**Ready-to-fly FPV freestyle quadcopter, 5 inch**

**Who and why**
- For flying schools that lend craft to beginners and pay for every repair.
- Pupils crash daily, so craft must return to the air the same day.

**What it must do**
- Carry a six-cell pack and an action camera, 390 g together.
- Give 17 N of static thrust from each rotor.
- Average about 25 A from the pack, with full throttle in bursts of up to 10 s in moving air.
- Let the pilot set the camera from level to at least 40° up.
- Keep the lens off a flat wall that the nose hits.

**Limits**
- At most 450 g without pack and action camera.
- Fit a 340 x 300 mm case compartment with propellers on.
- Dry weather, grass and dust; no rain.

**Must fit**
- Battery: 22.2 V nominal, 25.2 V full, XT60 plug.
- Flight boards: M3 on a 30.5 mm square.
- Camera: 19 mm wide, M2 side screws.
- Digital video unit: 30 x 29 x 13.4 mm, M2 on a 20 mm square.
- Spare propellers: 5 mm bore, M5 nut.

**Repair**
- Change a propeller or a broken arm at the field with hand tools, without soldering.

**Cost and making**
- 2,000 a year.
- Price to the school about €450; a spare arm about €12.
- We are a small machining and electronics shop. We hold no carbon-fibre sheet.
- A new mould is approved only for a piece needed at least 3,000 times a year.

# The design

Two demands pull against each other: 17 N a rotor within 450 g, and a frame that pupils can break cheaply. Four rotors give 68 N. I expect about 0.40 kg of craft, so with the 0.39 kg payload it pulls 68 / 0.79 = 86 m/s². The payload then presses on its support with 0.39 × 86 ≈ 34 N. Each arm sees 17 N in flight and far more in a crash.

**Where the rotors go**

The propellers are 129.5 mm across. Motors on a 174 mm square would sweep 304 mm both ways, over the compartment's 300 mm. A 170 mm square just fits, but puts each motor 120 mm from the centre. I choose a rectangle, 174 wide and 136 long. Its motors are 110 mm out and it sweeps 304 x 266 mm. The discs on one side pass 6.5 mm apart, and they clear the top plate by about 6 mm.

The pack goes on top. Hung below, it would take every landing. Boards and video unit lie between the decks, with the camera in the nose.

**Arms that break alone**

One lower plate with all four arms would have fewer joints, but one bent arm would scrap the whole plate, which the €12 spare rules out. I use four separate arms between a 2.5 mm front plate and a 2 mm rear plate. One M3 screw holds each root, and a fork at its end slides off a slackened stack screw. A cross key between the four roots takes their inward push in a crash.

Without carbon sheet, I compare glass epoxy and 7075-T6 aluminium. A solid 5 mm glass-epoxy arm would bend about 1.1 mm under 17 N. In 7075, hollowed from below to a 1 mm skin, it bends 17 × 76³ / (3 × 71,000 × 75) ≈ 0.5 mm. At the 9.2 mm waist the stress is 17 × 46 × 2.86 / 62 ≈ 36 MPa, and it stays near that toward the root. Yield, about 500 MPa, comes at a little over 200 N on the motor. The arm then bends and is replaced.

Mass decides the rest of the frame. Solid arms would add about 9 g each, and aluminium in the top and camera plates some 16 g more. Together that breaks the 450 g limit. The top plate and camera plates carry no rotor thrust, so they are 2 mm phenolic laminate, half as dense. Plates and arms are cut from sheet by program, with no tooling. Inside corners therefore get cutter radii, and the slots for square tabs get corner reliefs.

**Thrust from 22 volts**

I take a 22 x 7 mm stator wound for 1,800 rpm per volt. Its torque constant is 0.0053 N m/A, so 40 A gives 0.21 N m. A 2,400 rpm/V winding would need 53 A for the same torque, and heavier wires and transistors with it. At 30,000 rpm the motor needs 16.7 V of back-EMF and about 2.5 V for its resistance, which leaves 3 V of 22.2 V. At 160 A that allows pack, lead and board 19 milliohms together, so the pack's resistance must be checked. Shaft power is 0.21 × 3,142 = 660 W. An ideal disc of this size needs about 390 W for 17 N, so the propeller must reach 59% of ideal. That is plausible, but has to be tested.

Drive is direct. The bell is a turned and milled 7075 cap pressed into a turned steel ring, with fourteen magnets glued inside. It is open, so air cools the coils; dry weather allows that. The hardened shaft runs in two 684 bearings. Their outer rings are pressed into the base and their inner rings slide on the shaft. Thrust lifts the shaft against an O-ring under the lower bearing, which is squeezed 0.25 mm and also preloads the balls. A straight knurl locks the shaft in the cap, so one can hold the bell and turn the propeller nut.

Propellers are the part that crashes use up. Each hand is needed 4,000 times a year, which earns a mould, and polycarbonate bends before it breaks. The antenna holder is needed only 2,000 times, so it is printed in PA12.

**Current and wires**

Four controllers on the arms would be cooled well, but would be hit first. One four-channel board, 46 x 47 mm, sits on the 30.5 mm pattern, with the flight controller above it on soft grommets. With two 1.4 milliohm transistors in the path, 40 A costs 2 × 0.0014 × 40² = 4.5 W a motor in conduction alone. I estimate 51 W for the whole board at 160 A. Over 10 s into 6.7 J/K that is a rise of 76 K, still to be tested.

Two 12 AWG wires run from the XT60 plug over the video unit to the board, tied to the antenna holder so that a tug doesn't reach the solder. A 1,000 µF capacitor sits at the plug. The phase leads lie on the arms in sleeves, one tie each. To change an arm, one cuts the tie, takes out four motor screws and the arm screw, and slackens the stack and key screws. The motor stays on its leads.

The stack sets the deck height. Its lock nuts end 19.5 mm above the rear plate, so the standoffs on that plate are 21 mm. The stack screws end 0.5 mm under the top plate. If that cracks, rubber alone wouldn't keep them out of the pack, so a 1 mm guard of 7075 lies between the plate and the 2 mm battery pad. The screws' outer edges are 33.5 mm apart. The guard is 34.8 mm wide over them, but 32 mm at the strap, where the top plate is 33 mm wide, so its edges stay off the webbing.

**The nose**

The camera turns between two upright plates on its M2 side screws. A pin in its second hole runs in a curved slot and ends the travel at 0° and 45°. The plates stand in slots and are 0.1 mm taller than the gap, so the top plate clamps them without screws of their own. At every tilt the lens stays at least 1 mm behind the front edges of both decks.

**Putting it together**

Key and arms go on the front plate, then the rear plate with its six press nuts, then stack screws, key screws and standoffs. Finished motors follow, then the video unit, holder and antenna. The speed controller comes with its battery lead already soldered on. The phase leads are soldered while it lies open, and the flight controller closes the stack. The camera cage drops in and the top plate, with guard and pad glued on, closes everything with eight screws. Propellers go on last. Taking off the top plate opens the craft for service.

I buy the stators, magnets, bearings, video unit, camera, receiver, antenna, strap and wiring parts.

**Check against the brief**

- Mass, 450 g: to be weighed. My budget was 363 g; the metal arms and plates bring my estimate to about 403 g, and the guard, 7 g less 3 g of rubber saved, adds 4 g. That is 44 g over budget and leaves 43 g, just under a tenth.
- Compartment, 340 x 300 mm: met, 304 x 266 mm.
- Payload, 390 g: met in the top plate: 34 × 55 / 4 / 22 = 21 MPa between the middle standoffs, and 34 × 45 / 4 / 13 = 29 MPa if it all sat over the tail windows. Even doubled at a window's corner, that stays under the laminate's bending strength of about 100 MPa. The strap's hold in a crash is to be tested.
- Thrust, 17 N a rotor: to be tested.
- Average 25 A and bursts of 10 s: to be tested for heat. The battery lead is rated at 60 A, but a burst draws up to 160 A. The flight controller therefore adds up the time above 60 A and, at 10 s, holds the pack's current to 60 A until lead and board have cooled. Before release, tests must set that cooling time and show that the lead bears such a burst without overheating. In each motor, 2.5 × 40 = 100 W over 10 s into the stator's 5.4 J/K would be 185 K without cooling. What the air carries off has to be worked out; if too little, the stator must grow.
- Camera tilt, 40°: met by the stops, 45°. The camera lead has only about 3 mm to spare there, so I'll try it on the first craft.
- Lens off a flat wall: to be tested. It stands 1 mm clear at rest, but the decks give in a hit. If they give more than that, the camera must move back.
- Given interfaces: met, with an XT60 plug, M3 on 30.5 mm, 19 mm and M2 screws for the camera, M2 on 20 mm for the 30 x 29 x 13.4 mm video unit, and M5 propeller shafts.
- Field repair without soldering: met by layout; the work itself is to be tried. Return the same day isn't shown: a broken motor has to be soldered at the bench, and that job must be timed too.
- Dry weather, grass and dust: to be tested. Grit and cut grass can enter the open bells.
- Moulds: met, only the two propellers have one, each needed 4,000 times a year against the 3,000 asked.
- Price and spare arm: not costed. Separate arms, program-cut plates, the printed holder and bought stators serve them. Parts must be priced, and machining hours added up for 8,000 arms and 8,000 motors a year.

Weak spots remain. Once the bearings' end play is taken up, the O-ring may hold only about 12 N, so full thrust could lift a bell by a few hundredths of a millimetre. It needs a harder ring or more squeeze, to hold over 17 N. I estimate the arm's first bending mode at 135 Hz. Hover is near 170 turns a second, so each spin-up passes through it, and the bells are balanced in two planes to 0.03 g mm. Phenolic plates will crack in crashes that carbon would survive. Behind a cracked top plate, only the guard keeps the stack screws from piercing the pack and setting it alight. Before release it must pass drops with a dummy pack.

design.py (build123d, millimetres) builds the pieces and their assembly, and ends with product, the parts list, where each made piece names the folder of its shop programs. Its other words: bodies: what moves as one, the first standing still; joins: how the copies of a body hold; joints: a tree, each at 0 in the pose drawn; holds_by: the pair that keeps a setting, or hand, or load; stops: copies that meet at the end of a range; cables: drawn only; order: each copy with the way it comes from, and how far; show: about six seconds of the product at work; in_place: wound, tied or threaded where it sits; carries: the load of its use; yearly: how many are made in a year; spec: the ratings, loads, sizes and flows of such a product; drives: what moves each axis; tools: tool points with their payload; balances: it walks, flies, swims or balances; tolerances: datums, sizes and fits that matter, by piece. Part 1 of 2:

FILE: design.py
"""Five-inch FPV freestyle quadcopter. The nose points to -y, the craft's left side is +x."""

import functools
import math

from build123d import *


UP = (Align.CENTER, Align.CENTER, Align.MIN)
DOWN = (Align.CENTER, Align.CENTER, Align.MAX)

# Screws
M3, M3_CLEAR, M3_DRILL, M3_HEAD = 3, 3.2, 2.5, 1.65
M2, M2_CLEAR = 2, 2.2
SUNK_HEAD = 5.6
PRESS_NUT_HOLE, PRESS_NUT_D, PRESS_NUT_H = 4.2, 6.3, 1.5

# Frame
FRAME_MATERIAL = "aluminium 7075-T6"
COVER_MATERIAL = "phenolic laminate"
FRONT_T, ARM_T, REAR_T, TOP_T, CHEEK_T = 2.5, 5, 2, 2, 2
NOSE_POST_H = 28
POST_H = NOSE_POST_H - ARM_T - REAR_T
FRONT_Z = M3_HEAD
ARM_Z = FRONT_Z + FRONT_T
REAR_Z = ARM_Z + ARM_T
DECK_Z = REAR_Z + REAR_T
TOP_Z = DECK_Z + POST_H
ROOF_Z = TOP_Z + TOP_T
MOTOR_X, MOTOR_Y, ARM_ANGLE = 87, 68, 35
END_POST_X, END_POST_Y = 12.3, 72.5
MID_POST_X, MID_POST_Y = 14.7, 27.5
EAR = 3.7  # plate left round a standoff's screw
WAIST_X = 24.5  # half width of both lower plates between the arms
STACK = 30.5  # standard flight stack pattern, M3
WINDOW_R = 1.3
ARM_HOLE, ARM_PAD, ARM_TIP, ARM_WAIST, ARM_AT_TIE = 7.5, 12, 20.5, 4.6, 5.5
ARM_SKIN, POCKET_FLOOR = 1, 1.3  # left over the pockets in the undersides of arms and front plate
KEY_HALF, KEY_SCREW_X, KEY_Y, KEY_R, KEY_HOLE, KEY_PLAY = 3.4, 20.5, 12, 3, 6, 0.15
KEY_SCREW_L, KEY_SEAT_D = 10, 6
KEY_SEAT_Z = DECK_Z + PRESS_NUT_H - KEY_SCREW_L  # the head is sunk so far that the screw ends flush with its nut
POST_D, POST_WAIST, POST_KNURL, POST_NECK, POST_EDGE = 6, 4.8, 5.2, 0.6, 0.2
POST_THREAD, POST_DRILLED = 7.5, 9
PAD_W, PAD_FRONT, PAD_BACK, PAD_T, PAD_R = 32, -19, 69, 2, 3
GUARD_T = 1  # keeps the stack screws out of the battery if the top plate cracks
PAD_Z = ROOF_Z + GUARD_T

# Camera, 19 mm micro standard
CAMERA_W, CAMERA_FRONT, CAMERA_BACK = 19, 4, 8
LENS_D, LENS_OUT, LENS_RING = 14, 13.5, 4
CAMERA_Y, CAMERA_Z, CAMERA_TILT, CAMERA_MOST = -60, 19.5, 22, 45
CAMERA_PIN, CAMERA_THREAD, CAMERA_SCREW_L, WAVE_T = 6, 4.5, 6, 0.5
CHEEK_X = (CAMERA_W + CHEEK_T) / 2
CHEEK_FRONT, CHEEK_BACK = -69, -33
TAB_L, TAB_PLAY, TAB_RELIEF = 4.4, 0.1, 0.8
PINCH = 0.05  # a piece that the top plate clamps stands so much proud at each of its two faces
TOP_TABS, FOOT_TABS = (-65.5, -36.5), (-62, -40)

# Motor 2207: heights are above the arm's face
BOLT_CIRCLE, FOOT_D, FOOT_H, FOOT_GAP_R, FOOT_GAP_AT = 16, 21.5, 3.5, 5.2, 11.7
BOSS_D, TUBE_D, STEP_D = 12.2, 10.95, 7.6
BEARING_BORE, BEARING_D, BEARING_W, BEARING_RING, BALL_D = 4, 9, 4, 5.6, 1.6  # 684ZZ
SEAT_D, SEAT_BAND = BEARING_D - 0.01, [-0.009, 0.006]  # 9 N7: the outer rings are pressed in
JOURNAL_D, JOURNAL_BAND = BEARING_BORE - 0.01, [-0.002, 0.006]  # 4 g6: the inner rings slide, so the O-ring preloads them and the bell pulls out by hand
LOW_BEARING_Z, TOP_BEARING_Z = 2.2, 10.4
TUBE_TOP = TOP_BEARING_Z + BEARING_W
STATOR_D, STATOR_H, STATOR_Z, STATOR_BORE, SLOTS = 22, 7, 6.1, 11, 12
YOKE_D, TOOTH_W, TOOTH_TIP, COIL_W, COIL_OVER = 13.4, 2.2, 0.7, 3.5, 1.7
BELL_D, BELL_Z, SEAM_Z, RING_EDGE = 28, 5.2, 14.6, 0.2
RING_WALL = 1.25  # carries the magnets' flux below the steel's knee
RING_BORE = BELL_D - 2 * RING_WALL
POLES, MAGNET_H, MAGNET_ARC, AIR_GAP, GLUE = 14, STATOR_H, 21, 0.2, 0.03
MAGNET_T = RING_BORE / 2 - GLUE - STATOR_D / 2 - AIR_GAP
RING_PRESS, SPIGOT_BORE, CAP_UNDER, WINDOW_Z = 0.06, 23.8, 15.7, 15.5
SPIGOT_D, SPIGOT_Z = RING_BORE + RING_PRESS, STATOR_Z + MAGNET_H
COMB_H, COMB_PLAY = 2.5, 0.15  # the spigot's teeth between the magnets; degrees of glue at each flank
COMB_Z = SPIGOT_Z - COMB_H
RIM_Z, CROWN_D, CROWN_Z, HUB_Z, PROP_SEAT_D, PROP_SEAT_Z = 16, 26, 16.8, 17.8, 11, 18.4
SPOKES, FORK_Z, GRIP_GROOVES, GRIP_DEEP = 5, 16.4, 10, 0.25
SHAFT_D, SHAFT_PITCH, SHAFT_TOP, SHAFT_HOLLOW, SHAFT_HOLLOW_DEEP = 5, 0.8, 32.2, 2.5, 6.5
SHAFT_FIT, PROP_FIT, COLLAR_D, COLLAR_Z, SHOULDER_D = 5.02, 4.98, 7, 14.8, 5.4
SHAFT_KNURL = 1.5  # straight knurl on the cap's seat, beside the collar: it holds the shaft while the lock nut is turned; the ground land above it centres the cap
THREAD_Z, RELIEF_W, RELIEF_D = 24.7, 1.5, 3.9
END_SCREW, END_PITCH, END_SCREW_L, END_THREAD, END_DRILLED, WASHER_T = 2.5, 0.45, 4, 5, 6.5, 0.5
O_RING_CORD, O_RING_SQUEEZE = 1, 0.25
SHAFT_END = LOW_BEARING_Z - WASHER_T - O_RING_CORD + O_RING_SQUEEZE
LEAD_IN = 0.3

# Propeller, 5.1 inch, three blades
HUB_D, HUB_H, HUB_BORE, HUB_DRAFT, BLADES = 13, 6.8, 5, 0.7, 3
HUB_CORES, HUB_CORE_D, HUB_CORE_AT, HUB_CORE_DEEP = 6, 1.7, 4.4, 4.8
NOSE_LAND, TRAILING_EDGE, CAMBER = 0.15, 0.3, 0.04
ROOT_BLEND, ROOT_BLEND_L = 1.2, 4  # what the blend adds to a blade's thickness at the hub, and where it has run out
# Share of the chord from the trailing edge, and share of the thickness. The mould fills a wall of 1 mm, so the outer blade and its rear are fuller than a racing blade's
AEROFOIL = [(0, 0), (0.06, 0.48), (0.17, 0.82), (0.38, 0.97), (0.64, 1), (0.82, 0.93), (0.92, 0.74), (0.98, 0.41), (1, 0)]
BLADE_ROWS = [  # radius, leading edge (y, z), trailing edge (y, z), thickness; the blade is coned so that its pull nearly cancels the bending by thrust
    (3, 3.9, 4.2, -4.2, 1.8, 3.2), (4.5, 4.2, 4.6, -4.5, 1.7, 3.2), (6, 4.5, 5.1, -4.9, 1.6, 3.1), (7.5, 4.8, 5.8, -5.3, 1.5, 3.0), (9, 5.1, 6.5, -5.8, 1.3, 2.9),
    (11, 5.4, 7.1, -6.4, 1.1, 2.6), (14, 5.9, 7.8, -7.1, 0.8, 2.2), (19, 6.4, 8.5, -7.6, 0.7, 1.8), (26, 6.9, 8.8, -7.1, 1.0, 1.5), (33, 6.9, 8.5, -6.0, 1.8, 1.35),
    (40, 6.5, 8.1, -5.0, 2.6, 1.25), (47, 5.7, 7.5, -4.2, 3.2, 1.2), (53, 4.6, 7.0, -3.7, 3.7, 1.15), (58, 3.3, 6.5, -3.4, 4.1, 1.1),
    (61.5, 2.1, 6.1, -3.1, 4.3, 1.0), (63.5, 1.1, 5.7, -2.8, 4.5, 0.85), (64.7, -0.1, 5.3, -2.2, 4.7, 0.5)]
NUT_FLATS, NUT_FLANGE, NUT_H = 8, 11.8, 5.8

# Rotors in the flight controller's order: side, end, hand (1 is anticlockwise), angle of a blade
ROTORS = {"rear right": (-1, 1, -1, 89), "front right": (-1, -1, 1, 28), "rear left": (1, 1, 1, 85), "front left": (1, -1, -1, 20)}

# Boards
BOARD_T, BOARD_HOLE, BOARD_W = 1.6, 4, 36.6
ESC_X, ESC_Y, ESC_SIDE, ESC_END = 23, 23.5, 12.4, 11.2
GROMMET_D, GROMMET_H, STACK_SPACER_D, STACK_SPACER_H = 6, 6, 6, 2
ESC_GROMMET_Z = DECK_Z + PRESS_NUT_H
SPACER_Z = ESC_GROMMET_Z + GROMMET_H
FC_GROMMET_Z = SPACER_Z + STACK_SPACER_H
STACK_NUT_Z = FC_GROMMET_Z + GROMMET_H
ESC_Z = ESC_GROMMET_Z + (GROMMET_H - BOARD_T) / 2
FC_Z = FC_GROMMET_Z + (GROMMET_H - BOARD_T) / 2
PHASE_PAD_X, PHASE_PADS_Y = ESC_X - 2, (10, 6, 2)  # on the top face only
BATTERY_PAD_X, BATTERY_PAD_Y = 4.6, 20.8
BATTERY_SLOT, BATTERY_SLOT_W = 5, 2.4  # plated slots for the battery wires
SOCKET_DEEP, SOCKET_H, SOCKET_PITCH, PLUG_IN, PLUG_OUT, PLUG_GRIP = 4.25, 2.9, 1, 3, 1.6, 0.06  # JST SH
ESC_SOCKET_Y, FC_SOCKET_Y = 23, 17.8  # mouths
RECEIVER_Y, RECEIVER_W, TAPE_T = -43, 10, 1
STACK_SOCKET_X, RECEIVER_SOCKET_X = 3.5, -7

# Video unit, 20 mm M2 pattern
VIDEO_Y, VIDEO_W, VIDEO_L, VIDEO_H, VIDEO_SCREWS, VIDEO_POSTS = 51, 30, 29, 13.4, 20, 25.5
VIDEO_BOARDS_Z, VIDEO_BOARD_T = (4.6, 9.6), 1
COAX_D, COAX_PLUG_W, COAX_PLUG_T, COAX_KEY, COAX_IN, COAX_OUT = 1.6, 7, 1.2, 0.5, 2, 2  # the camera lead's flat, keyed plugs
CAMERA_SOCKET_Z, COAX_OVER = 3, 4.2  # the lead runs so far above the flight controller
UFL_D, UFL_H, UFL_IN, UFL_BAY = 2, 1.25, 2, 5  # U.FL antenna socket

# Antenna and its holder
HOLDER_MATERIAL = "PA12"
HOLDER_H, HOLDER_D, HOLDER_WEB, HOLDER_PLAY = 8, 9.4, 2.4, 0.3
LIP_T, LIP_PLAY = 1.5, 0.2  # each ring hangs by a lip on its standoff's shoulder, under the top plate
HOLDER_Z = TOP_Z - HOLDER_H
ANTENNA_Y, ANTENNA_LEAN = 83.5, 41
ANTENNA_D, ANTENNA_FROM, ANTENNA_TO, ANTENNA_STEM, STEM_L = 10, 19, 34, 3.6, 8
CUP_D, CUP_FOOT, CUP_FROM, CUP_TO, CUP_PLAY = 13.4, 7.4, 21, 29, 0.3
FERRULE_D, FERRULE_L, BARB, BARB_L, FINGER_W, FINGER_L, FINGER_SLIT = 4.8, 2, 0.45, 1.2, 2.2, 10, 0.8
SADDLE_W, SADDLE_T, SADDLE_TOP, LEAD_TIE_Y = 7, 2.4, 1, 71.5

# Battery lead, XT60
LEAD_AT, LEAD_BACK, LEAD_SIDE = (0, 80.5, 35.5), 8, 5
XT60_W, XT60_T, XT60_L, XT60_PIN, XT60_PITCH, XT60_BEVEL, XT60_Z = 15.6, 8.2, 16, 3.5, 7.2, 2.6, 31
CAPACITOR_D, CAPACITOR_L, CAPACITOR_Y, CAPACITOR_Z = 10, 20, -6, 4
BATTERY_WIRE, PHASE_WIRE, SIGNAL_WIRE, SHRINK_T = 4, 1.8, 0.7, 0.4
PAIR_W = 2 * BATTERY_WIRE + 0.4

# Strap, lead sleeves and ties
STRAP_W, STRAP_T, STRAP_Y = 20, 1.6, -1
BUCKLE_WIRE, BUCKLE_BARS = 2, ((-20.8, 33.4), (-19.6, 41.2))
SLEEVE_W, SLEEVE_H = 6.6, 2.8
SLEEVE_PATH = [(-13, 0, 1.4), (-26, 0, 1.4), (-39, 0, 1.4), (-52, 0, 1.4), (-62, 0, 1.4), (-68, -0.3, 2.0), (-74, -1.4, 3.6), (-79, -3.6, 4.6)]
TIE_AT, TIE_W, TIE_T, TIE_HEAD, TIE_HEAD_H = -61, 2.5, 1, 4.6, 3.4


def corners(x, y):
    return [(x, y), (-x, y), (-x, -y), (x, -y)]


def pair(x, y):
    return [(x, y), (-x, y)]


def both_sides(half):
    """A whole outline from its corners on the +x side."""
    return [*half, *((-x, y, r) for x, y, r in reversed(half) if x)]


def rounded(points):
    """A face through corners (x, y, radius)."""
    spots, bends = [Vector(x, y) for x, y, _ in points], []
    for k, (at, (_, _, r)) in enumerate(zip(spots, points)):
        back, on = (spots[k - 1] - at).normalized(), (spots[(k + 1) % len(spots)] - at).normalized()
        half = math.radians(back.get_angle(on)) / 2
        bends.append((at + back * (r / math.tan(half)), at + (back + on).normalized() * (r / math.sin(half) - r), at + on * (r / math.tan(half)), r))
    edges = []
    for (start, middle, end, r), after in zip(bends, bends[1:] + bends[:1]):
        if r:
            edges.append(Edge.make_three_point_arc(start, middle, end))
        if (after[0] - end).length > 1e-6:
            edges.append(Edge.make_line(end, after[0]))
    face = Face(Wire(edges))
    return face if face.normal_at().Z > 0 else -face


def window(points, r=WINDOW_R):
    return rounded([(x, y, r) for x, y in points])


def hexagon(x, y, wide, long, side):
    return window([(x, y - long / 2), (x + wide / 2, y - side / 2), (x + wide / 2, y + side / 2), (x, y + long / 2), (x - wide / 2, y + side / 2), (x - wide / 2, y - side / 2)])


def on_arm(x, y):
    """A point of the frame's rear left quarter, seen from that arm's motor."""
    v = Vector(x - MOTOR_X, y - MOTOR_Y).rotate(Axis.Z, -ARM_ANGLE)
    return v.X, v.Y


def tab_slots(places):
    with BuildSketch() as slots:
        with Locations(*[at for y in places for at in pair(CHEEK_X, y)]):
            Rectangle(CHEEK_T + TAB_PLAY, TAB_L + TAB_PLAY)
            with GridLocations(CHEEK_T + TAB_PLAY, TAB_L + TAB_PLAY - 2 * TAB_RELIEF, 2, 2):
                Circle(TAB_RELIEF)  # room for the tab's square corners
    return slots.sketch


def turned(profile):
    """A solid about z from its half section (radius, z)."""
    with BuildPart() as body:
        with BuildSketch(Plane.XZ):
            Polygon(*profile, align=None)
        revolve(axis=Axis.Z)
    return body.part


def drilled(d, deep):
    """The room that a 140 degree drill leaves, down from z = 0."""
    return turned([(0, 0), (d / 2, 0), (d / 2, -deep), (0, -deep - d / 2 * math.tan(math.radians(20)))])


# ---------------------------------------------------------------- frame

MOTOR_SCREWS = [(BOLT_CIRCLE / 2 * math.cos(math.radians(a)), BOLT_CIRCLE / 2 * math.sin(math.radians(a))) for a in (45, 135, 225, 315)]
STACK_SCREWS = corners(STACK / 2, STACK / 2)
MID_POSTS = corners(MID_POST_X, MID_POST_Y)
NOSE_POSTS, TAIL_POSTS = pair(END_POST_X, -END_POST_Y), pair(END_POST_X, END_POST_Y)
KEY_SCREWS = pair(KEY_SCREW_X, 0)
VIDEO_FEET = [(x, VIDEO_Y + y) for x, y in corners(VIDEO_SCREWS / 2, VIDEO_SCREWS / 2)]
PROUD_SCREWS = [(x, y) for x, y in NOSE_POSTS + MID_POSTS if y < 0]
SUNK_SCREWS = [(x, y) for x, y in MID_POSTS + TAIL_POSTS if y > 0]  # flush, under the battery
END_X, END_Y, MID_X, MID_Y = END_POST_X + EAR, END_POST_Y + EAR, MID_POST_X + EAR, MID_POST_Y + EAR


ARM_POCKET = [  # one side, from the tip round the motor screws' bosses and along the waist
    (18.5, 0, WINDOW_R), (8.8, 10.1, WINDOW_R), (8.8, 2.5, 3), (2.5, 2.5, 3), (2.5, 10.6, WINDOW_R), (-2.5, 10.6, WINDOW_R), (-2.5, 2.5, 3), (-8.8, 2.5, 3), (-8.8, 10.5, WINDOW_R),
    (-20.6, 3.2, 15), (-46, 2.4, 100), (TIE_AT, 2.4, 40), (-82, 3.6, 3)]
ROOT_POCKET = [(5.3, 5.3), (11.9, 5.3), (11.9, 20.2), (5.3, 13.3)]


def arm_pockets():
    return [rounded([*ARM_POCKET, *((x, -y, r) for x, y, r in reversed(ARM_POCKET) if y)]), window([on_arm(x, y) for x, y in ROOT_POCKET])]


def front_pocket():
    return window(corners(7, 6)).moved(Pos(0, RECEIVER_Y))


def make_arm():
    root, near, far = KEY_HALF + KEY_PLAY, (STACK - M3_CLEAR) / 2, (STACK + M3_CLEAR) / 2
    with BuildPart() as arm:
        with BuildSketch():
            add(rounded([
                (ARM_TIP, 0, 2.5), (9, ARM_PAD, 3), (-9, ARM_PAD, 3), (-21, ARM_WAIST, 14), (-46, ARM_WAIST, 100), (TIE_AT, ARM_AT_TIE, 40),
                (*on_arm(25, 32.6), 20), (*on_arm(MID_POST_X - EAR, MID_Y), 3.4), (*on_arm(MID_POST_X - EAR, 22), 4), (*on_arm(root, 14), 3),
                (*on_arm(root, root), KEY_R + 0.2), (*on_arm(near, root), 1),  # the root bears on the cross key
                (*on_arm(near, far), M3_CLEAR / 2), (*on_arm(far, far), M3_CLEAR / 2),  # its fork slides off the slackened stack screw
                (*on_arm(far, root), 1), (*on_arm(WAIST_X, 12), 10),
                (-73, -6.6, 30), (TIE_AT, -ARM_AT_TIE, 40), (-46, -ARM_WAIST, 100), (-21, -ARM_WAIST, 14), (-9, -ARM_PAD, 3), (9, -ARM_PAD, 3)]))
            Circle(ARM_HOLE / 2, mode=Mode.SUBTRACT)  # room for the shaft's end screw
            add(window([(6.2, -2.2), (13, -2.2), (16.4, 0), (13, 2.2), (6.2, 2.2)]), mode=Mode.SUBTRACT)
            with Locations(*MOTOR_SCREWS, on_arm(MID_POST_X, MID_POST_Y)):
                Circle(M3_CLEAR / 2, mode=Mode.SUBTRACT)
        extrude(amount=ARM_T)
        with BuildSketch():
            add(arm_pockets())
        extrude(amount=ARM_T - ARM_SKIN, mode=Mode.SUBTRACT)
    return arm.part


def make_mirrored_arm():
    with BuildPart() as arm:
        add(mirror(make_arm(), Plane.XZ, mode=Mode.PRIVATE))
    return arm.part


def make_front_plate():
    with BuildPart() as plate:
        with BuildSketch():
            add(rounded(both_sides([
                (3.5, -73.4, 4), (8.2, -71, 1.4), (END_POST_X - EAR + 0.6, -END_Y, 2.8), (END_X, -END_Y, 3.4), (15.6, -32.5, 7), (WAIST_X, -28, 4),
                (WAIST_X, 22, 8), (MID_X, MID_Y, 4), (10, MID_Y, 4), (5, 27, 4)])))
            add(window([(2.6, -70), (5, -66.5), (2.6, -63), (-2.6, -63), (-5, -66.5), (-2.6, -70)]), mode=Mode.SUBTRACT)
            add(window(corners(6.5, 4.5), 3).moved(Pos(0, -55.5)), mode=Mode.SUBTRACT)
            add(window([(3, 14), (10, 21.5), (10, 24), (-10, 24), (-10, 21.5), (-3, 14)]), mode=Mode.SUBTRACT)  # between the arm roots
            add(window([(3, -14), (10, -21.5), (10, -30), (6.5, -35), (-6.5, -35), (-10, -30), (-10, -21.5), (-3, -14)]), mode=Mode.SUBTRACT)
            add(tab_slots(FOOT_TABS), mode=Mode.SUBTRACT)
            with Locations(*NOSE_POSTS, *MID_POSTS, *STACK_SCREWS, *KEY_SCREWS):
                Circle(M3_CLEAR / 2, mode=Mode.SUBTRACT)
        extrude(amount=FRONT_T)
        with Locations(*KEY_SCREWS):
            Cylinder(KEY_SEAT_D / 2, KEY_SEAT_Z - FRONT_Z, align=UP, mode=Mode.SUBTRACT)
        with BuildSketch():  # under the receiver
            add(front_pocket())
        extrude(amount=FRONT_T - POCKET_FLOOR, mode=Mode.SUBTRACT)
    return plate.part


def make_rear_plate():
    with BuildPart() as plate:
        with BuildSketch():
            add(rounded(both_sides([
                (6, -27, 4), (11, -MID_Y, 3), (MID_X, -MID_Y, 4), (22, -24, 8), (WAIST_X + 0.5, -9, 15), (WAIST_X + 0.5, 9, 15), (22, 21, 20), (19, 30, 30),
                (17.2, 41.5, 1), (15.2, 43.2, 1.3), (17, 45, 1), (16.4, 52.5, 1), (14.4, 54.2, 1.3), (16.2, 56, 1),
                (END_X, END_Y, 3.4), (8.8, END_Y, 3), (6, 72.5, 3)])))
            add(hexagon(0, VIDEO_Y, 15, 36, 26), mode=Mode.SUBTRACT)  # air to the video unit
            add(hexagon(0, 0, 13, 15, 7), mode=Mode.SUBTRACT)
            for end, last in ((1, 29), (-1, 24)):  # between the arm roots
                add(window([(x, end * y) for x, y in ((3, 13), (9.5, 20), (9.5, last), (-9.5, last), (-9.5, 20), (-3, 13))]), mode=Mode.SUBTRACT)
            with Locations(*MID_POSTS, *TAIL_POSTS):
                Circle(M3_CLEAR / 2, mode=Mode.SUBTRACT)
            with Locations(*STACK_SCREWS, *KEY_SCREWS):
                Circle(PRESS_NUT_HOLE / 2, mode=Mode.SUBTRACT)
            with Locations(*VIDEO_FEET):
                Circle(M2_CLEAR / 2, mode=Mode.SUBTRACT)
        extrude(amount=REAR_T)
    return plate.part


TAIL_WINDOWS = [[(0, 59.5), (5.4, 65.5), (-5.4, 65.5)], *([(x * side, y) for x, y in ((3.8, 45.5), (9.4, 43.5), (9.4, 53), (3.8, 55.5))] for side in (1, -1))]  # in top plate and pad


def make_top_plate():
    with BuildPart() as plate:
        with BuildSketch():
            add(rounded(both_sides([
                (4.2, -62, 3), (8.2, -68.6, 4), (END_POST_X - EAR + 0.2, -END_Y, 3.2), (END_X, -END_Y, 3.4), (END_X, -69.5, 6), (14.7, -63, 20),
                (14.7, -42, 20), (MID_X, -29, 12), (MID_X, -17, 4), (16.5, -13, 4), (16.5, 12, 4), (MID_X, 16, 4), (MID_X, 30, 12),  # the waist locates the strap
                (15.4, 46, 30), (END_X, END_Y, 3.4)])))
            add(window([(2.4, -38), (5.8, -33), (5.8, -26), (2.8, -21.5), (-2.8, -21.5), (-5.8, -26), (-5.8, -33), (-2.4, -38)]), mode=Mode.SUBTRACT)
            for points in TAIL_WINDOWS:
                add(window(points), mode=Mode.SUBTRACT)
            for side in (1, -1):
                add(hexagon(6.7 * side, -49, 6, 10, 5), mode=Mode.SUBTRACT)
            add(tab_slots(TOP_TABS), mode=Mode.SUBTRACT)
            with Locations(*NOSE_POSTS, *MID_POSTS, *TAIL_POSTS):
                Circle(M3_CLEAR / 2, mode=Mode.SUBTRACT)
        extrude(amount=TOP_T)
        with Locations(*[(x, y, TOP_T) for x, y in SUNK_SCREWS]):
            CounterSinkHole(M3_CLEAR / 2, SUNK_HEAD / 2, counter_sink_angle=90)
    return plate.part


def make_camera_plate():
    """Drawn flat: x runs along the craft, y upward."""
    def edge(tabs, level, out):
        points = []
        for at in tabs:
            for way in (-1, 1):
                flank = at + way * TAB_L / 2
                relief = [(flank + way * 2 * TAB_RELIEF, level, 0), (flank + way * 2 * TAB_RELIEF, level - math.copysign(1, out), TAB_RELIEF),
                          (flank, level - math.copysign(1, out), TAB_RELIEF), (flank, level + out, 0.3)]
                points += relief[::-way]
        return points

    def ends(points):
        return [(CHEEK_FRONT, points[0][1], 0), *points, (CHEEK_BACK, points[-1][1], 0)]

    with BuildPart() as plate:
        with BuildSketch():
            top = edge(TOP_TABS, TOP_Z + PINCH, TOP_T - PINCH)  # the shoulders are taller than the standoffs, so the top plate clamps them
            add(rounded([*ends(edge(FOOT_TABS, ARM_Z - PINCH, -FRONT_T + 0.15)),
                         (CHEEK_BACK, TOP_Z - 1, 0), (top[-3][0], TOP_Z - 1, TAB_RELIEF), *top[-4:2:-1], (top[2][0], TOP_Z - 1, TAB_RELIEF), (CHEEK_FRONT, TOP_Z - 1, 0)]))
            for points in ([(-57, 24.7), (-49, 18.4), (-41, 24.7)], [(-57, 10.4), (-42.5, 10.4), (-49.7, 15.9)]):
                add(window(points, TAB_RELIEF), mode=Mode.SUBTRACT)
            with Locations((-38, 20.7)):
                SlotOverall(5.2, M2, rotation=90, mode=Mode.SUBTRACT)
            with Locations((-38, 14.6)):
                SlotOverall(5.6, M2, rotation=-35, mode=Mode.SUBTRACT)
            with Locations((CAMERA_Y, CAMERA_Z)):
                Circle(M2_CLEAR / 2, mode=Mode.SUBTRACT)
            SlotArc(Edge.make_circle(CAMERA_PIN, Plane((CAMERA_Y, CAMERA_Z, 0)), 270 - CAMERA_MOST, 270), M2_CLEAR, mode=Mode.SUBTRACT)  # ends the camera's tilt
        extrude(amount=CHEEK_T)
    return plate.part


def make_cross_key():
    """Lies between the four arm roots and takes their thrust in a crash."""
    tip, end = KEY_SCREW_X + KEY_HALF, KEY_HALF - 0.1
    with BuildPart() as key:
        with BuildSketch():
            add(rounded(both_sides([(KEY_HALF, -KEY_Y, end), (KEY_HALF, -KEY_HALF, KEY_R), (tip, -KEY_HALF, end), (tip, KEY_HALF, end), (KEY_HALF, KEY_HALF, KEY_R), (KEY_HALF, KEY_Y, end)])))
            Circle(KEY_HOLE / 2, mode=Mode.SUBTRACT)
            with Locations(*KEY_SCREWS):
                Circle(M3_CLEAR / 2, mode=Mode.SUBTRACT)
        extrude(amount=ARM_T)
    return key.part


def standoff(length):
    end, waist = POST_D / 2, POST_WAIST / 2
    half = [(end - POST_EDGE, 0), (end, POST_EDGE), (end, POST_KNURL), (waist, POST_KNURL + POST_NECK)]  # both ends are knurled
    with BuildPart() as post:
        add(turned([(0, 0), *half, *((r, length - z) for r, z in reversed(half)), (0, length)]))
        with Locations(Pos(0, 0, length), Rot(180, 0, 0)):
            add(drilled(M3_DRILL, POST_DRILLED), mode=Mode.SUBTRACT)
            Cylinder(M3 / 2, POST_THREAD, align=DOWN, mode=Mode.SUBTRACT)
            Cone(M3 / 2, M3 / 2 + POST_EDGE, POST_EDGE, align=DOWN, mode=Mode.SUBTRACT)
    return post.part


def make_standoff():
    return standoff(POST_H)


def make_nose_standoff():
    return standoff(NOSE_POST_H)


def make_tail_standoff():
    with BuildPart() as post:
        add(standoff(POST_H))
        with Locations((0, 0, POST_H - LIP_T)):
            add(ring(POST_WAIST, POST_D + 1, LIP_T), mode=Mode.SUBTRACT)  # shoulder for the antenna holder
    return post.part


PAD_OUTLINE = both_sides([  # of pad and guard: covers the stack screws, narrower at the strap, notched for the screws behind the stack
    (17.4, PAD_FRONT, PAD_R), (17.4, -13, 2), (PAD_W / 2, -11.5, 2), (PAD_W / 2, 10, 2), (17.4, 11.5, 2), (17.4, MID_POST_Y - 3.6, 1), (MID_POST_X - 3.6, MID_POST_Y - 3.6, 3.4), (MID_POST_X - 3.6, MID_POST_Y + 3.6, 3.4),
    (17.4, MID_POST_Y + 3.6, 1), (14.4, 45, 30), (12.6, PAD_BACK, PAD_R)])


def pad_sheet(thick):
    with BuildPart() as pad:
        with BuildSketch():
            add(rounded(PAD_OUTLINE))
            for points in TAIL_WINDOWS:
                add(window(points), mode=Mode.SUBTRACT)
        extrude(amount=thick)
    return pad.part


def make_battery_pad():
    return pad_sheet(PAD_T)


def make_pack_guard():
    return pad_sheet(GUARD_T)


ANTENNA_PLACE = Pos(0, ANTENNA_Y, 0) * Rot(-ANTENNA_LEAN, 0, 0)


def make_antenna_holder():
    bore, head, ring_x = (FERRULE_D + CUP_PLAY) / 2, (ANTENNA_D + CUP_PLAY) / 2, END_POST_X - HOLDER_D / 2
    seat = [(r, STEM_L + (ANTENNA_FROM - STEM_L) * (2 * r - ANTENNA_STEM) / (ANTENNA_D - ANTENNA_STEM)) for r in (bore, head)]
    slip, lip, ledge = (POST_D + HOLDER_PLAY) / 2, (POST_WAIST + LIP_PLAY) / 2, HOLDER_H - LIP_T - PINCH
    with BuildPart() as barbs:
        tip = FERRULE_D / 2 - BARB  # the holding face slopes at 45 degrees, so a pull frees the antenna
        add(turned([(tip, bore - tip), (bore, 0), (bore + 0.3, 0), (bore + 0.3, 3 * BARB_L), (bore, 3 * BARB_L), (tip, BARB_L)]))
        Box(FINGER_W, CUP_D, FINGER_L, mode=Mode.INTERSECT)
    with BuildPart() as holder:
        with BuildSketch():
            with Locations(*TAIL_POSTS):
                Circle(HOLDER_D / 2)
        extrude(amount=HOLDER_H + PINCH, taper=1)
        for x, y in TAIL_POSTS:
            with BuildSketch():
                SlotCenterPoint(((x + math.copysign(CUP_FOOT / 2, x)) / 2, (y + 2 + ANTENNA_Y + 2) / 2), (x, y + 2), HOLDER_WEB)
            extrude(amount=HOLDER_H - 1.5, taper=1)
        with BuildSketch(Plane.XZ.offset(-END_POST_Y)):  # saddle to which the battery lead is tied
            add(rounded(both_sides([(ring_x - 1, SADDLE_TOP - SADDLE_T, 0), (ring_x + 2, 0, 0), (ring_x + 2, 4, 0), (ring_x - 1, SADDLE_TOP, 0)])))
        extrude(amount=SADDLE_W / 2, both=True)
        with Locations(*[(x, y, 0) for x, y in pair((PAIR_W + TIE_T) / 2, LEAD_TIE_Y)]):
            Box(TIE_T + 2 * CUP_PLAY, TIE_W + 2 * CUP_PLAY, HOLDER_H, mode=Mode.SUBTRACT)
        with Locations(ANTENNA_PLACE):
            add(turned([(0, 0), (CUP_FOOT / 2, 0), (CUP_FOOT / 2, 4), (CUP_FOOT / 2 + 1.6, 12), (CUP_D / 2, CUP_FROM), (CUP_D / 2, CUP_TO), (0, CUP_TO)]))
            add(turned([(0, -6), (bore, -6), *seat, (head, CUP_TO - LEAD_IN), (head + LEAD_IN, CUP_TO), (0, CUP_TO)]), mode=Mode.SUBTRACT)
            add(barbs.part)
            with GridLocations(FINGER_W + FINGER_SLIT, 0, 2, 1):  # two fingers snap behind the antenna's ferrule
                Box(FINGER_SLIT, CUP_D, FINGER_L, align=UP, mode=Mode.SUBTRACT)
        with Locations(*[(x, y, 0) for x, y in TAIL_POSTS]):
            add(turned([(0, 0), (slip + LEAD_IN, 0), (slip, LEAD_IN), (slip, ledge), (lip, ledge), (lip, HOLDER_H + 1), (0, HOLDER_H + 1)]), mode=Mode.SUBTRACT)
    return holder.part


# ---------------------------------------------------------------- motor

def make_motor_base():
    seat, step, low = SEAT_D / 2, STEP_D / 2, LOW_BEARING_Z + BEARING_W
    with BuildPart() as base:
        add(turned([(seat + LEAD_IN, 0), (FOOT_D / 2, 0), (FOOT_D / 2, FOOT_H), (BOSS_D / 2, FOOT_H), (BOSS_D / 2, STATOR_Z), (TUBE_D / 2, STATOR_Z),
                    (TUBE_D / 2, TUBE_TOP - LEAD_IN), (TUBE_D / 2 - LEAD_IN, TUBE_TOP), (seat + LEAD_IN, TUBE_TOP), (seat, TUBE_TOP - LEAD_IN),
                    (seat, TOP_BEARING_Z), (step, TOP_BEARING_Z), (step, low), (seat, low), (seat, LEAD_IN)]))
        with PolarLocations(FOOT_GAP_AT, 4):
            Cylinder(FOOT_GAP_R, FOOT_H, align=UP, mode=Mode.SUBTRACT)  # air and leads pass between the legs
        with Locations(*MOTOR_SCREWS):
            Cylinder(M3 / 2, FOOT_H, align=UP, mode=Mode.SUBTRACT)
    return base.part


CAP_WINDOW = [(5.9, -2.4), (9.6, -5.1), (11.7, -3.2), (12.3, 0), (11.7, 3.2), (9.6, 5.1), (5.9, 2.4)]
CAP_FORK = [(9.9, 0), (15, -3.4), (15, 3.4)]
MAGNET_FLANK = math.tan(math.radians(MAGNET_ARC / 2 + COMB_PLAY))


def make_bell_cap():
    bore, spigot = SHAFT_D / 2, SPIGOT_D / 2
    with BuildPart() as cap:
        add(turned([(bore + LEAD_IN, CAP_UNDER), (SPIGOT_BORE / 2, CAP_UNDER), (SPIGOT_BORE / 2, COMB_Z), (spigot - LEAD_IN, COMB_Z), (spigot, COMB_Z + LEAD_IN),
                    (spigot, SEAM_Z), (BELL_D / 2, SEAM_Z), (BELL_D / 2, RIM_Z), (CROWN_D / 2, CROWN_Z), (PROP_SEAT_D / 2 + PROP_SEAT_Z - HUB_Z, HUB_Z),
                    (PROP_SEAT_D / 2, PROP_SEAT_Z), (bore, PROP_SEAT_Z), (bore, CAP_UNDER + LEAD_IN)]))
        with BuildSketch(Plane.XY.offset(COMB_Z)):
            with PolarLocations(0, POLES):
                Polygon((0, 0), (BELL_D, -BELL_D * MAGNET_FLANK), (BELL_D, BELL_D * MAGNET_FLANK), align=None)  # a seat for each magnet
        extrude(amount=COMB_H, mode=Mode.SUBTRACT)
        with BuildSketch(Plane.XY.offset(WINDOW_Z)):
            with PolarLocations(0, SPOKES):
                add(window(CAP_WINDOW))
        extrude(amount=PROP_SEAT_Z - WINDOW_Z, mode=Mode.SUBTRACT)
        with BuildSketch(Plane.XY.offset(FORK_Z)):
            with PolarLocations(0, SPOKES, 180 / SPOKES):
                add(window(CAP_FORK, TAB_RELIEF))  # each spoke forks toward the rim
        extrude(amount=PROP_SEAT_Z - FORK_Z, mode=Mode.SUBTRACT)
        with Locations((0, 0, PROP_SEAT_Z)):
            with PolarLocations(PROP_SEAT_D / 2 - 1, GRIP_GROOVES):
                Box(PROP_SEAT_D / 2, GRIP_DEEP * math.sqrt(2), GRIP_DEEP * math.sqrt(2), rotation=(45, 0, 0), mode=Mode.SUBTRACT)  # non-slip seat
    return cap.part


def make_flux_ring():
    bore, out, edge = RING_BORE / 2, BELL_D / 2, RING_EDGE
    with BuildPart() as ring:
        add(turned([(bore, BELL_Z), (out - edge, BELL_Z), (out, BELL_Z + edge), (out, SEAM_Z - edge), (out - edge, SEAM_Z), (bore + edge, SEAM_Z), (bore, SEAM_Z - edge)]))
    return ring.part


def make_motor_shaft():
    journal, fit, pilot, thread = JOURNAL_D / 2, SHAFT_FIT / 2, PROP_FIT / 2, SHAFT_D / 2
    with BuildPart() as shaft:
        add(turned([(0, SHAFT_END), (journal - 0.2, SHAFT_END), (journal, SHAFT_END + 0.2), (journal, TUBE_TOP), (SHOULDER_D / 2, TUBE_TOP), (SHOULDER_D / 2, COLLAR_Z),
                    (COLLAR_D / 2, COLLAR_Z), (COLLAR_D / 2, CAP_UNDER), (fit, CAP_UNDER), (fit, PROP_SEAT_Z), (pilot, PROP_SEAT_Z),
                    (pilot, THREAD_Z - RELIEF_W - 0.2), (pilot - 0.2, THREAD_Z - RELIEF_W), (RELIEF_D / 2, THREAD_Z - RELIEF_W),
                    (RELIEF_D / 2, THREAD_Z), (thread, THREAD_Z), (thread, SHAFT_TOP - 0.5), (thread - 0.5, SHAFT_TOP), (0, SHAFT_TOP)]))
        with Locations((0, 0, SHAFT_TOP)):
            add(drilled(SHAFT_HOLLOW, SHAFT_HOLLOW_DEEP), mode=Mode.SUBTRACT)
        with Locations(Pos(0, 0, SHAFT_END) * Rot(180, 0, 0)):
            add(drilled(END_SCREW - END_PITCH, END_DRILLED), mode=Mode.SUBTRACT)
            Cylinder(END_SCREW / 2, END_THREAD, align=DOWN, mode=Mode.SUBTRACT)
    return shaft.part


def make_stator_core():
    with BuildPart() as core:
        with BuildSketch(Plane.XY.offset(STATOR_Z)):
            Circle(STATOR_D / 2)
            Circle(STATOR_D / 2 - TOOTH_TIP, mode=Mode.SUBTRACT)
            with PolarLocations(STATOR_D / 2, SLOTS, 180 / SLOTS):
                Rectangle(4 * TOOTH_TIP, 1.3, mode=Mode.SUBTRACT)  # slot mouths
            with PolarLocations(0, SLOTS):
                Rectangle(STATOR_D / 2 - TOOTH_TIP / 2, TOOTH_W, align=(Align.MIN, Align.CENTER))
            Circle(YOKE_D / 2)
            Circle(STATOR_BORE / 2, mode=Mode.SUBTRACT)
        extrude(amount=STATOR_H)
    return core.part


def make_stator_winding():
    inner, outer = YOKE_D / 2 + 0.1, STATOR_D / 2 - TOOTH_TIP - 0.2
    with BuildPart() as coil:
        for r, wide in ((inner, COIL_W), (outer, COIL_W + 1.2)):
            with BuildSketch(Plane.YZ.offset(r)):
                with Locations((0, STATOR_Z + STATOR_H / 2)):
                    RectangleRounded(wide, STATOR_H + 2 * COIL_OVER, wide / 2 - 0.2)
        loft()
        with Locations((0, 0, STATOR_Z)):
            Box(STATOR_D, TOOTH_W, STATOR_H, align=UP, mode=Mode.SUBTRACT)
    with BuildPart() as winding:
        with PolarLocations(0, SLOTS):
            add(coil.part)
        with Locations((0, 0, STATOR_Z - COIL_OVER)):
            Torus(inner + 1.2, 0.5)  # links from coil to coil, where the three leads start
    return winding.part


def make_magnet():
    with BuildPart() as magnet:
        with BuildSketch(Plane.XZ):
            with Locations((STATOR_D / 2 + AIR_GAP, SPIGOT_Z - MAGNET_H)):
                Rectangle(MAGNET_T, MAGNET_H, align=Align.MIN)
        revolve(axis=Axis.Z, revolution_arc=MAGNET_ARC)
    return magnet.part


def ring(bore, d, high):
    with BuildPart() as body:
        Cylinder(d / 2, high, align=UP)
        Cylinder(bore / 2, high, align=UP, mode=Mode.SUBTRACT)
    return body.part


def ball_track():
    with BuildPart() as track:
        with Locations((0, 0, BEARING_W / 2)):
            Torus((BEARING_BORE + BEARING_D) / 4, BALL_D / 2)
    return track.part


def make_bearing_inner_ring():
    with BuildPart() as inner:
        add(ring(BEARING_BORE, BEARING_RING, BEARING_W))
        add(ball_track(), mode=Mode.SUBTRACT)
    return inner.part


def make_bearing_outer_ring():
    bore, race, out = BEARING_RING / 2 + 0.1, BEARING_D / 2 - 0.7, BEARING_D / 2
    side = [(bore, 0.3), (race, 0.3), (race, 0), (out - 0.2, 0), (out, 0.2)]
    with BuildPart() as outer:
        add(turned([*side, *((r, BEARING_W - z) for r, z in reversed(side))]))
        add(ball_track())  # balls and shields are one with this ring
    return outer.part


def make_shaft_washer():
    return ring(BEARING_BORE + 0.1, BEARING_RING + 0.4, WASHER_T)


def make_o_ring():
    with BuildPart() as seal:
        Torus((BEARING_BORE + O_RING_CORD) / 2, O_RING_CORD / 2)
    return seal.part


def make_shaft_screw():
    with BuildPart() as screw:
        Cylinder(3, 1.2, align=UP)
        chamfer(screw.edges().sort_by(Axis.Z)[-1], 0.3)
        Cylinder(END_SCREW / 2, END_SCREW_L, align=DOWN)
        add(hex_socket(1.5, 1.2, 1), mode=Mode.SUBTRACT)
    return screw.part


# ---------------------------------------------------------------- propellers

def camber_line(row, hand):
    """Points from the trailing to the leading edge, each with the blade's half thickness there."""
    r, lead_y, lead_z, trail_y, trail_z, thick = row
    chord, points = math.hypot(lead_y - trail_y, lead_z - trail_z), []
    for along, full in AEROFOIL:
        y, rise = trail_y + (lead_y - trail_y) * along, trail_z + (lead_z - trail_z) * along + 4 * CAMBER * chord * along * (1 - along)
        land = TRAILING_EDGE + (NOSE_LAND - TRAILING_EDGE) * along
        blend = ROOT_BLEND * min(max(1 - (math.hypot(r, y) - HUB_D / 2) / ROOT_BLEND_L, 0), 1) ** 2
        points.append((Vector(r, hand * y, rise), (land + (thick - land) * full + blend) / 2))
    return points


def curve(points):
    """Runs ever more slowly toward the leading edge, which rounds the nose."""
    return Edge.make_spline(points, parameters=[1 - math.sqrt(1 - along) for along, _ in AEROFOIL])


@functools.cache
def blade(hand):
    sections = []
    for row in BLADE_ROWS:
        back, face = ([at + Vector(0, 0, side * half) for at, half in camber_line(row, hand)] for side in (1, -1))
        sections.append(Wire([curve(back), Edge.make_line(back[-1], face[-1]), curve(face), Edge.make_line(face[0], back[0])]))
    return Solid.make_loft(sections)


def propeller(hand):
    hub, draft = HUB_D / 2, HUB_H * math.tan(math.radians(HUB_DRAFT))
    _, lead_y, lead_z, trail_y, trail_z, _ = BLADE_ROWS[0]
    with BuildPart() as heel:  # under a blade the hub lies in the mould's other half, so its draft runs the other way
        with BuildSketch(Plane.YZ.offset(hub / 2)):
            Polygon((hand * trail_y, 0), (hand * lead_y, 0), (hand * lead_y, lead_z), (hand * trail_y, trail_z), align=None)
        extrude(amount=hub)
        Cone(hub + draft, hub + 2 * draft, HUB_H, align=UP, mode=Mode.INTERSECT)
    with BuildPart() as prop:
        Cone(hub, hub - draft, HUB_H, align=UP)
        with PolarLocations(0, BLADES):
            add(heel.part)
            add(blade(hand))
        Cylinder(HUB_BORE / 2, HUB_H, align=UP, mode=Mode.SUBTRACT)  # M5 propeller shaft, H7
        with Locations((0, 0, HUB_H)):
            with PolarLocations(HUB_CORE_AT, HUB_CORES, 180 / HUB_CORES):
                Cone(HUB_CORE_D / 2 - 0.1, HUB_CORE_D / 2, HUB_CORE_DEEP, align=DOWN, mode=Mode.SUBTRACT)
    return prop.part


def make_propeller_ccw():
    return propeller(1)


def make_propeller_cw():
    return propeller(-1)


def make_propeller_nut():
    with BuildPart() as nut:
        with BuildSketch():
            RegularPolygon(NUT_FLATS / 2, 6, major_radius=False)
        extrude(amount=NUT_H - 1.4)
        Cone(NUT_FLATS / 2 + 1.7 * (NUT_H - 1.4), NUT_FLATS / 2, NUT_H - 1.4, align=UP, mode=Mode.INTERSECT)
        add(turned([(0, 0), (NUT_FLANGE / 2, 0), (NUT_FLANGE / 2, 0.6), (3.9, 1.4), (3.9, NUT_H - 0.6), (3.3, NUT_H), (0, NUT_H)]))
        Cylinder(SHAFT_D / 2, NUT_H, align=UP, mode=Mode.SUBTRACT)
    return nut.part


# ---------------------------------------------------------------- boards

FC_OUTLINE = [(x, y, 3) for x, y in corners(BOARD_W / 2, BOARD_W / 2)]
ESC_QUARTER = [(ESC_X, ESC_SIDE, 1), (BOARD_W / 2, ESC_SIDE, 1), (BOARD_W / 2, BOARD_W / 2, 3), (ESC_END, BOARD_W / 2, 1), (ESC_END, ESC_Y, 1)]
ESC_OUTLINE = both_sides([*((x, -y, r) for x, y, r in reversed(ESC_QUARTER)), *ESC_QUARTER])


def bare_board(outline):
    with BuildPart() as board:
        with BuildSketch():
            add(rounded(outline))
            with Locations(*STACK_SCREWS):
                Circle(BOARD_HOLE / 2, mode=Mode.SUBTRACT)
        extrude(amount=BOARD_T)
    return board.part


def make_speed_controller():
    with BuildPart() as board:
        add(bare_board(ESC_OUTLINE))
        with BuildSketch():
            with Locations(*pair(BATTERY_PAD_X, BATTERY_PAD_Y)):
                SlotOverall(BATTERY_SLOT, BATTERY_SLOT_W)
        extrude(amount=BOARD_T, mode=Mode.SUBTRACT)
    return board.part


def make_flight_controller():
    return bare_board(FC_OUTLINE)


def make_grommet():
    flange = (GROMMET_H - BOARD_T) / 2
    side = [(M3 / 2 + 0.05, 0), (GROMMET_D / 2 - 0.6, 0), (GROMMET_D / 2, 0.6), (GROMMET_D / 2, flange), (BOARD_HOLE / 2, flange)]
    return turned([*side, *((r, GROMMET_H - z) for r, z in reversed(side))])


def sh_socket(ways):
    """JST SH side entry socket; its mouth is at y = 0 and faces -y."""
    with BuildPart() as socket:
        Box(ways * SOCKET_PITCH + 2, SOCKET_DEEP, SOCKET_H, align=(Align.CENTER, Align.MIN, Align.MIN))
        with Locations((0, 0, SOCKET_H / 2)):
            Box(ways * SOCKET_PITCH + 0.8, PLUG_IN, SOCKET_H - 1, align=(Align.CENTER, Align.MIN, Align.CENTER), mode=Mode.SUBTRACT)
    return socket.part

def sh_plug(ways):
    with BuildPart() as plug:
        with Locations((0, 0, SOCKET_H / 2)):
            Box(ways * SOCKET_PITCH + 0.8 + PLUG_GRIP, PLUG_IN, SOCKET_H - 1, align=(Align.CENTER, Align.MIN, Align.CENTER))
            Box(ways * SOCKET_PITCH + 2, PLUG_OUT, SOCKET_H - 0.4, align=(Align.CENTER, Align.MAX, Align.CENTER))
    return plug.part


def make_stack_socket():
    return sh_socket(8)


def make_stack_plug():
    return sh_plug(8)


def make_video_socket():
    return sh_socket(6)


def make_video_plug():
    return sh_plug(6)


def make_receiver_socket():
    return sh_socket(4)


def make_receiver_plug():
    return sh_plug(4)


def coax_tongue(more=0):
    """The keyed part of the camera lead's plug; the socket's mouth is at y = 0 and faces -y."""
    w, t = (COAX_PLUG_W + more) / 2, COAX_PLUG_T / 2
    with BuildPart() as tongue:
        with BuildSketch(Plane.XZ):
            Polygon((-w, -t), (w, -t), (w, t - COAX_KEY), (w - COAX_KEY, t), (COAX_KEY - w, t), (-w, t - COAX_KEY), align=None)
        extrude(amount=-COAX_IN)
    return tongue.part


def make_coax_plug():
    with BuildPart() as plug:
        add(coax_tongue(PLUG_GRIP))
        Box(COAX_PLUG_W + 1, COAX_OUT, COAX_D + 0.2, align=(Align.CENTER, Align.MAX, Align.CENTER))
    return plug.part


def make_antenna_plug():
    with BuildPart() as plug:
        Cylinder(UFL_D / 2 + 0.4, UFL_H + 0.7, align=UP)
        with Locations((0, 0, UFL_H)):
            Box(1.4, UFL_IN + 1, 1.4, align=(Align.CENTER, Align.MIN, Align.CENTER))
        Cylinder((UFL_D - PLUG_GRIP) / 2, UFL_H, align=UP, mode=Mode.SUBTRACT)
    return plug.part


def make_receiver():
    with BuildPart() as receiver:
        Box(RECEIVER_W, RECEIVER_W, 1, align=UP)
        with Locations((-1.8, -1.2, 1)):
            Box(4, 4, 0.9, align=UP)
        with Locations((3, -3, 1)):
            Box(2.6, 2.6, 4, align=UP)  # ceramic antenna
    return receiver.part


def make_foam_tape():
    with BuildPart() as tape:
        Box(RECEIVER_W, RECEIVER_W, TAPE_T, align=UP)
    return tape.part


# ---------------------------------------------------------------- video

# Sockets of the video unit and the camera, in their own axes
HARNESS_PORT = Pos(0, -VIDEO_L / 2, VIDEO_BOARDS_Z[0] + VIDEO_BOARD_T)
COAX_PORT = Pos(0, 0.6 - VIDEO_L / 2, VIDEO_H - 1.1)
ANTENNA_PORT = Pos(0, VIDEO_L / 2 - UFL_IN - 0.6, VIDEO_BOARDS_Z[1] + VIDEO_BOARD_T + 0.5)
CAMERA_PORT = Pos(0, CAMERA_BACK, CAMERA_SOCKET_Z) * Rot(0, 0, 180)


def make_video_case():
    low, high = VIDEO_BOARDS_Z
    with BuildPart() as case:
        for z, thick in ((1.6, low - 1.6), (low + VIDEO_BOARD_T + 0.9, 2.2), (high + VIDEO_BOARD_T + 0.8, VIDEO_H - high - VIDEO_BOARD_T - 0.8)):
            with BuildSketch(Plane.XY.offset(z)):  # lower cover, heat spreader, upper cover
                Rectangle(VIDEO_W - 1.2, VIDEO_L - 9)
                Rectangle(VIDEO_W - 7, VIDEO_L - 1.2)
            extrude(amount=thick)
        with Locations((0, 0, 1.6)):
            Box(VIDEO_W - 7, VIDEO_L - 9, VIDEO_H - 1.6, align=UP)
        with GridLocations(VIDEO_POSTS, VIDEO_POSTS - 1, 2, 2):
            Cylinder(2.1, VIDEO_H, align=UP)
        with GridLocations(VIDEO_SCREWS, VIDEO_SCREWS, 2, 2):
            Cylinder(2, 2, align=UP)
            Cylinder(M2 / 2, 4, align=UP, mode=Mode.SUBTRACT)
        with Locations((0, 0, VIDEO_H)):
            with GridLocations(3.2, 0, 7, 1):
                Box(1.4, VIDEO_L - 7, 0.8, align=DOWN, mode=Mode.SUBTRACT)  # cooling grooves
        with Locations((0, 0, VIDEO_H)):
            with GridLocations(VIDEO_POSTS, VIDEO_POSTS - 1, 2, 2):
                Cylinder(1.5, 0.6, align=UP)  # heads of the screws that close the unit
                add(hex_socket(1.3, 0.6, 0.8), mode=Mode.SUBTRACT)
        with Locations(HARNESS_PORT):
            Box(6 * SOCKET_PITCH + 2.4, SOCKET_DEEP + 0.2, SOCKET_H + 0.3, align=(Align.CENTER, Align.MIN, Align.MIN), mode=Mode.SUBTRACT)
        with Locations(COAX_PORT):
            add(coax_tongue(), mode=Mode.SUBTRACT)
        with Locations(ANTENNA_PORT):
            Box(UFL_BAY, UFL_BAY, VIDEO_H, align=UP, mode=Mode.SUBTRACT)
            Box(UFL_BAY + 2, 2 * UFL_IN, 0.5, align=DOWN)
            Cylinder(UFL_D / 2, UFL_H, align=UP)
        for z in VIDEO_BOARDS_Z:
            with Locations((0, 0, z)):
                add(make_video_board(), mode=Mode.SUBTRACT)
    return case.part


def make_video_board():
    with BuildPart() as board:
        with BuildSketch():
            RectangleRounded(VIDEO_W, VIDEO_L, 2)
            Rectangle(VIDEO_W - 7, VIDEO_L - 9, mode=Mode.SUBTRACT)  # the middle lies under the covers
            with GridLocations(VIDEO_POSTS, VIDEO_POSTS - 1, 2, 2):
                Circle(1.2, mode=Mode.SUBTRACT)
        extrude(amount=VIDEO_BOARD_T)
    return board.part


def make_camera():
    """The pivot is the x axis, and the lens looks along -y."""
    with BuildPart() as camera:
        with BuildSketch(Plane.XZ.offset(-CAMERA_BACK)):
            RectangleRounded(CAMERA_W, CAMERA_W, 1.5)
        extrude(amount=CAMERA_BACK + CAMERA_FRONT)
        with BuildSketch(Plane.XZ.offset(CAMERA_FRONT)):
            Circle(LENS_D / 2 - 1)
        extrude(amount=LENS_OUT - LENS_RING - CAMERA_FRONT)
        for side in (1, -1):
            with Locations(*[Pos(side * CAMERA_W / 2, 0, z) * Rot(0, 90 * side, 0) for z in (0, -CAMERA_PIN)]):
                Cylinder(M2 / 2, CAMERA_THREAD, align=DOWN, mode=Mode.SUBTRACT)
        with Locations(CAMERA_PORT):
            add(coax_tongue(), mode=Mode.SUBTRACT)
    return camera.part


def make_lens_ring():
    out = LENS_D / 2
    return turned([(0, 0), (out - 0.4, 0), (out, 0.4), (out, LENS_RING - 0.4), (out - 0.4, LENS_RING), (4.2, LENS_RING), (4.2, LENS_RING - 1.5), (0, LENS_RING - 1.5)])


def make_lens_glass():
    with BuildPart() as glass:
        with BuildSketch(Plane.XZ):
            with BuildLine():
                Polyline((0, 1.3), (0, 0), (4.2, 0), (4.2, 1), (2.4, 0.6))
                TangentArc((0, 1.3), (2.4, 0.6), tangent=(1, 0))
            make_face()
        revolve(axis=Axis.Z)
    return glass.part


def make_antenna():
    stem, head = ANTENNA_STEM / 2, ANTENNA_D / 2
    ferrule = [(0, -FERRULE_L), (stem, -FERRULE_L), (FERRULE_D / 2, -0.8), (FERRULE_D / 2, 0), (stem, FERRULE_D / 2 - stem)]  # crimped on the lead
    return turned([*ferrule, (stem, STEM_L), (head, ANTENNA_FROM), (head, ANTENNA_TO - 1), (head - 1, ANTENNA_TO), (0, ANTENNA_TO)])


# ---------------------------------------------------------------- battery lead, strap, sleeves

def xt60_section(more):
    """XT60: plus is the square side, at -x; minus is the bevelled side."""
    w, t = XT60_W / 2 + more, XT60_T / 2 + more
    return rounded([(-w, t, 0.6), (-w, -t, 0.6), (w - XT60_BEVEL, -t, 0.6), (w, XT60_BEVEL - t, 0.6), (w, t - XT60_BEVEL, 0.6), (w - XT60_BEVEL, t, 0.6)])


def make_battery_plug():
    with BuildPart() as plug:
        extrude(xt60_section(0).moved(Pos(0, 0, XT60_Z)), XT60_L)
        extrude(xt60_section(-0.8).moved(Pos(0, 0, XT60_Z + XT60_L / 2)), XT60_L / 2, mode=Mode.SUBTRACT)
        with Locations(*[(x, 0, XT60_Z) for x, _ in pair(XT60_PITCH / 2, 0)]):
            Cylinder(XT60_PIN / 2, XT60_L, align=UP, mode=Mode.SUBTRACT)
    return plug.part


def make_plug_pin():
    r, tip = XT60_PIN / 2, XT60_Z + XT60_L - 1
    return turned([(0, XT60_Z - 3), (r + 0.3, XT60_Z - 3), (r + 0.3, XT60_Z), (r, XT60_Z), (r, tip - 0.6), (r - 0.6, tip), (0, tip)])


def make_capacitor():
    with BuildPart() as can:
        Cylinder(CAPACITOR_D / 2, CAPACITOR_L, align=UP)
        fillet(can.edges().filter_by(GeomType.CIRCLE), 0.6)
    return can.part


def lead_shape(more, start, end):
    """What the shrunk sleeve wraps: both wires, the capacitor and the plug."""
    wires, r, top = BATTERY_WIRE + 0.6 + 2 * more, CAPACITOR_D / 2 + more, CAPACITOR_Z + CAPACITOR_L
    with BuildPart() as shape:
        for z, wide, thick, y in ((start, wires + BATTERY_WIRE + 0.4, wires, 0.8), (top - 3, wires + BATTERY_WIRE + 0.6, wires, 0.8),
                                  (XT60_Z - 4, 12 + 2 * more, wires + 1.6, 0), (XT60_Z, XT60_W + 2 * more, XT60_T + 2 * more, 0), (end, XT60_W + 2 * more, XT60_T + 2 * more, 0)):
            with BuildSketch(Plane.XY.offset(z)):
                with Locations((0, y)):
                    RectangleRounded(wide, thick, (2 if z < XT60_Z else 0.6) + more)
        loft(ruled=True)
        with Locations((0, CAPACITOR_Y + 0.2, 0)):
            add(turned([(0, start), (r - 0.9, start), (r + 0.1, start + 1.2), (r + 0.1, top + more), (r - 1.8, top + 1.6 + more), (0, top + 2.4 + more)]))
        with Locations((0, CAPACITOR_Y / 2, start)):
            Box(BATTERY_WIRE * 2 + 0.2 + 2 * more, -CAPACITOR_Y, top - start + more, align=UP)
        for z, wide, y in ((top - 1, 6.8, CAPACITOR_Y + 2), (XT60_Z - 2, 9, -1)):  # over the capacitor's legs
            with BuildSketch(Plane.XY.offset(z)):
                with Locations((0, y)):
                    RectangleRounded(wide + 2 * more, 3.4 + 2 * more, 0.6 + more)
        loft()
    return shape.part


def make_plug_sleeve():
    start, end = CAPACITOR_Z - 1, XT60_Z + XT60_L - 4
    with BuildPart() as sleeve:
        add(lead_shape(SHRINK_T, start, end))
        add(lead_shape(0, start - 0.01, end + 0.01), mode=Mode.SUBTRACT)
    return sleeve.part


UNDER_PLATE, ON_PAD = TOP_Z - STRAP_T / 2, PAD_Z + PAD_T + STRAP_T / 2
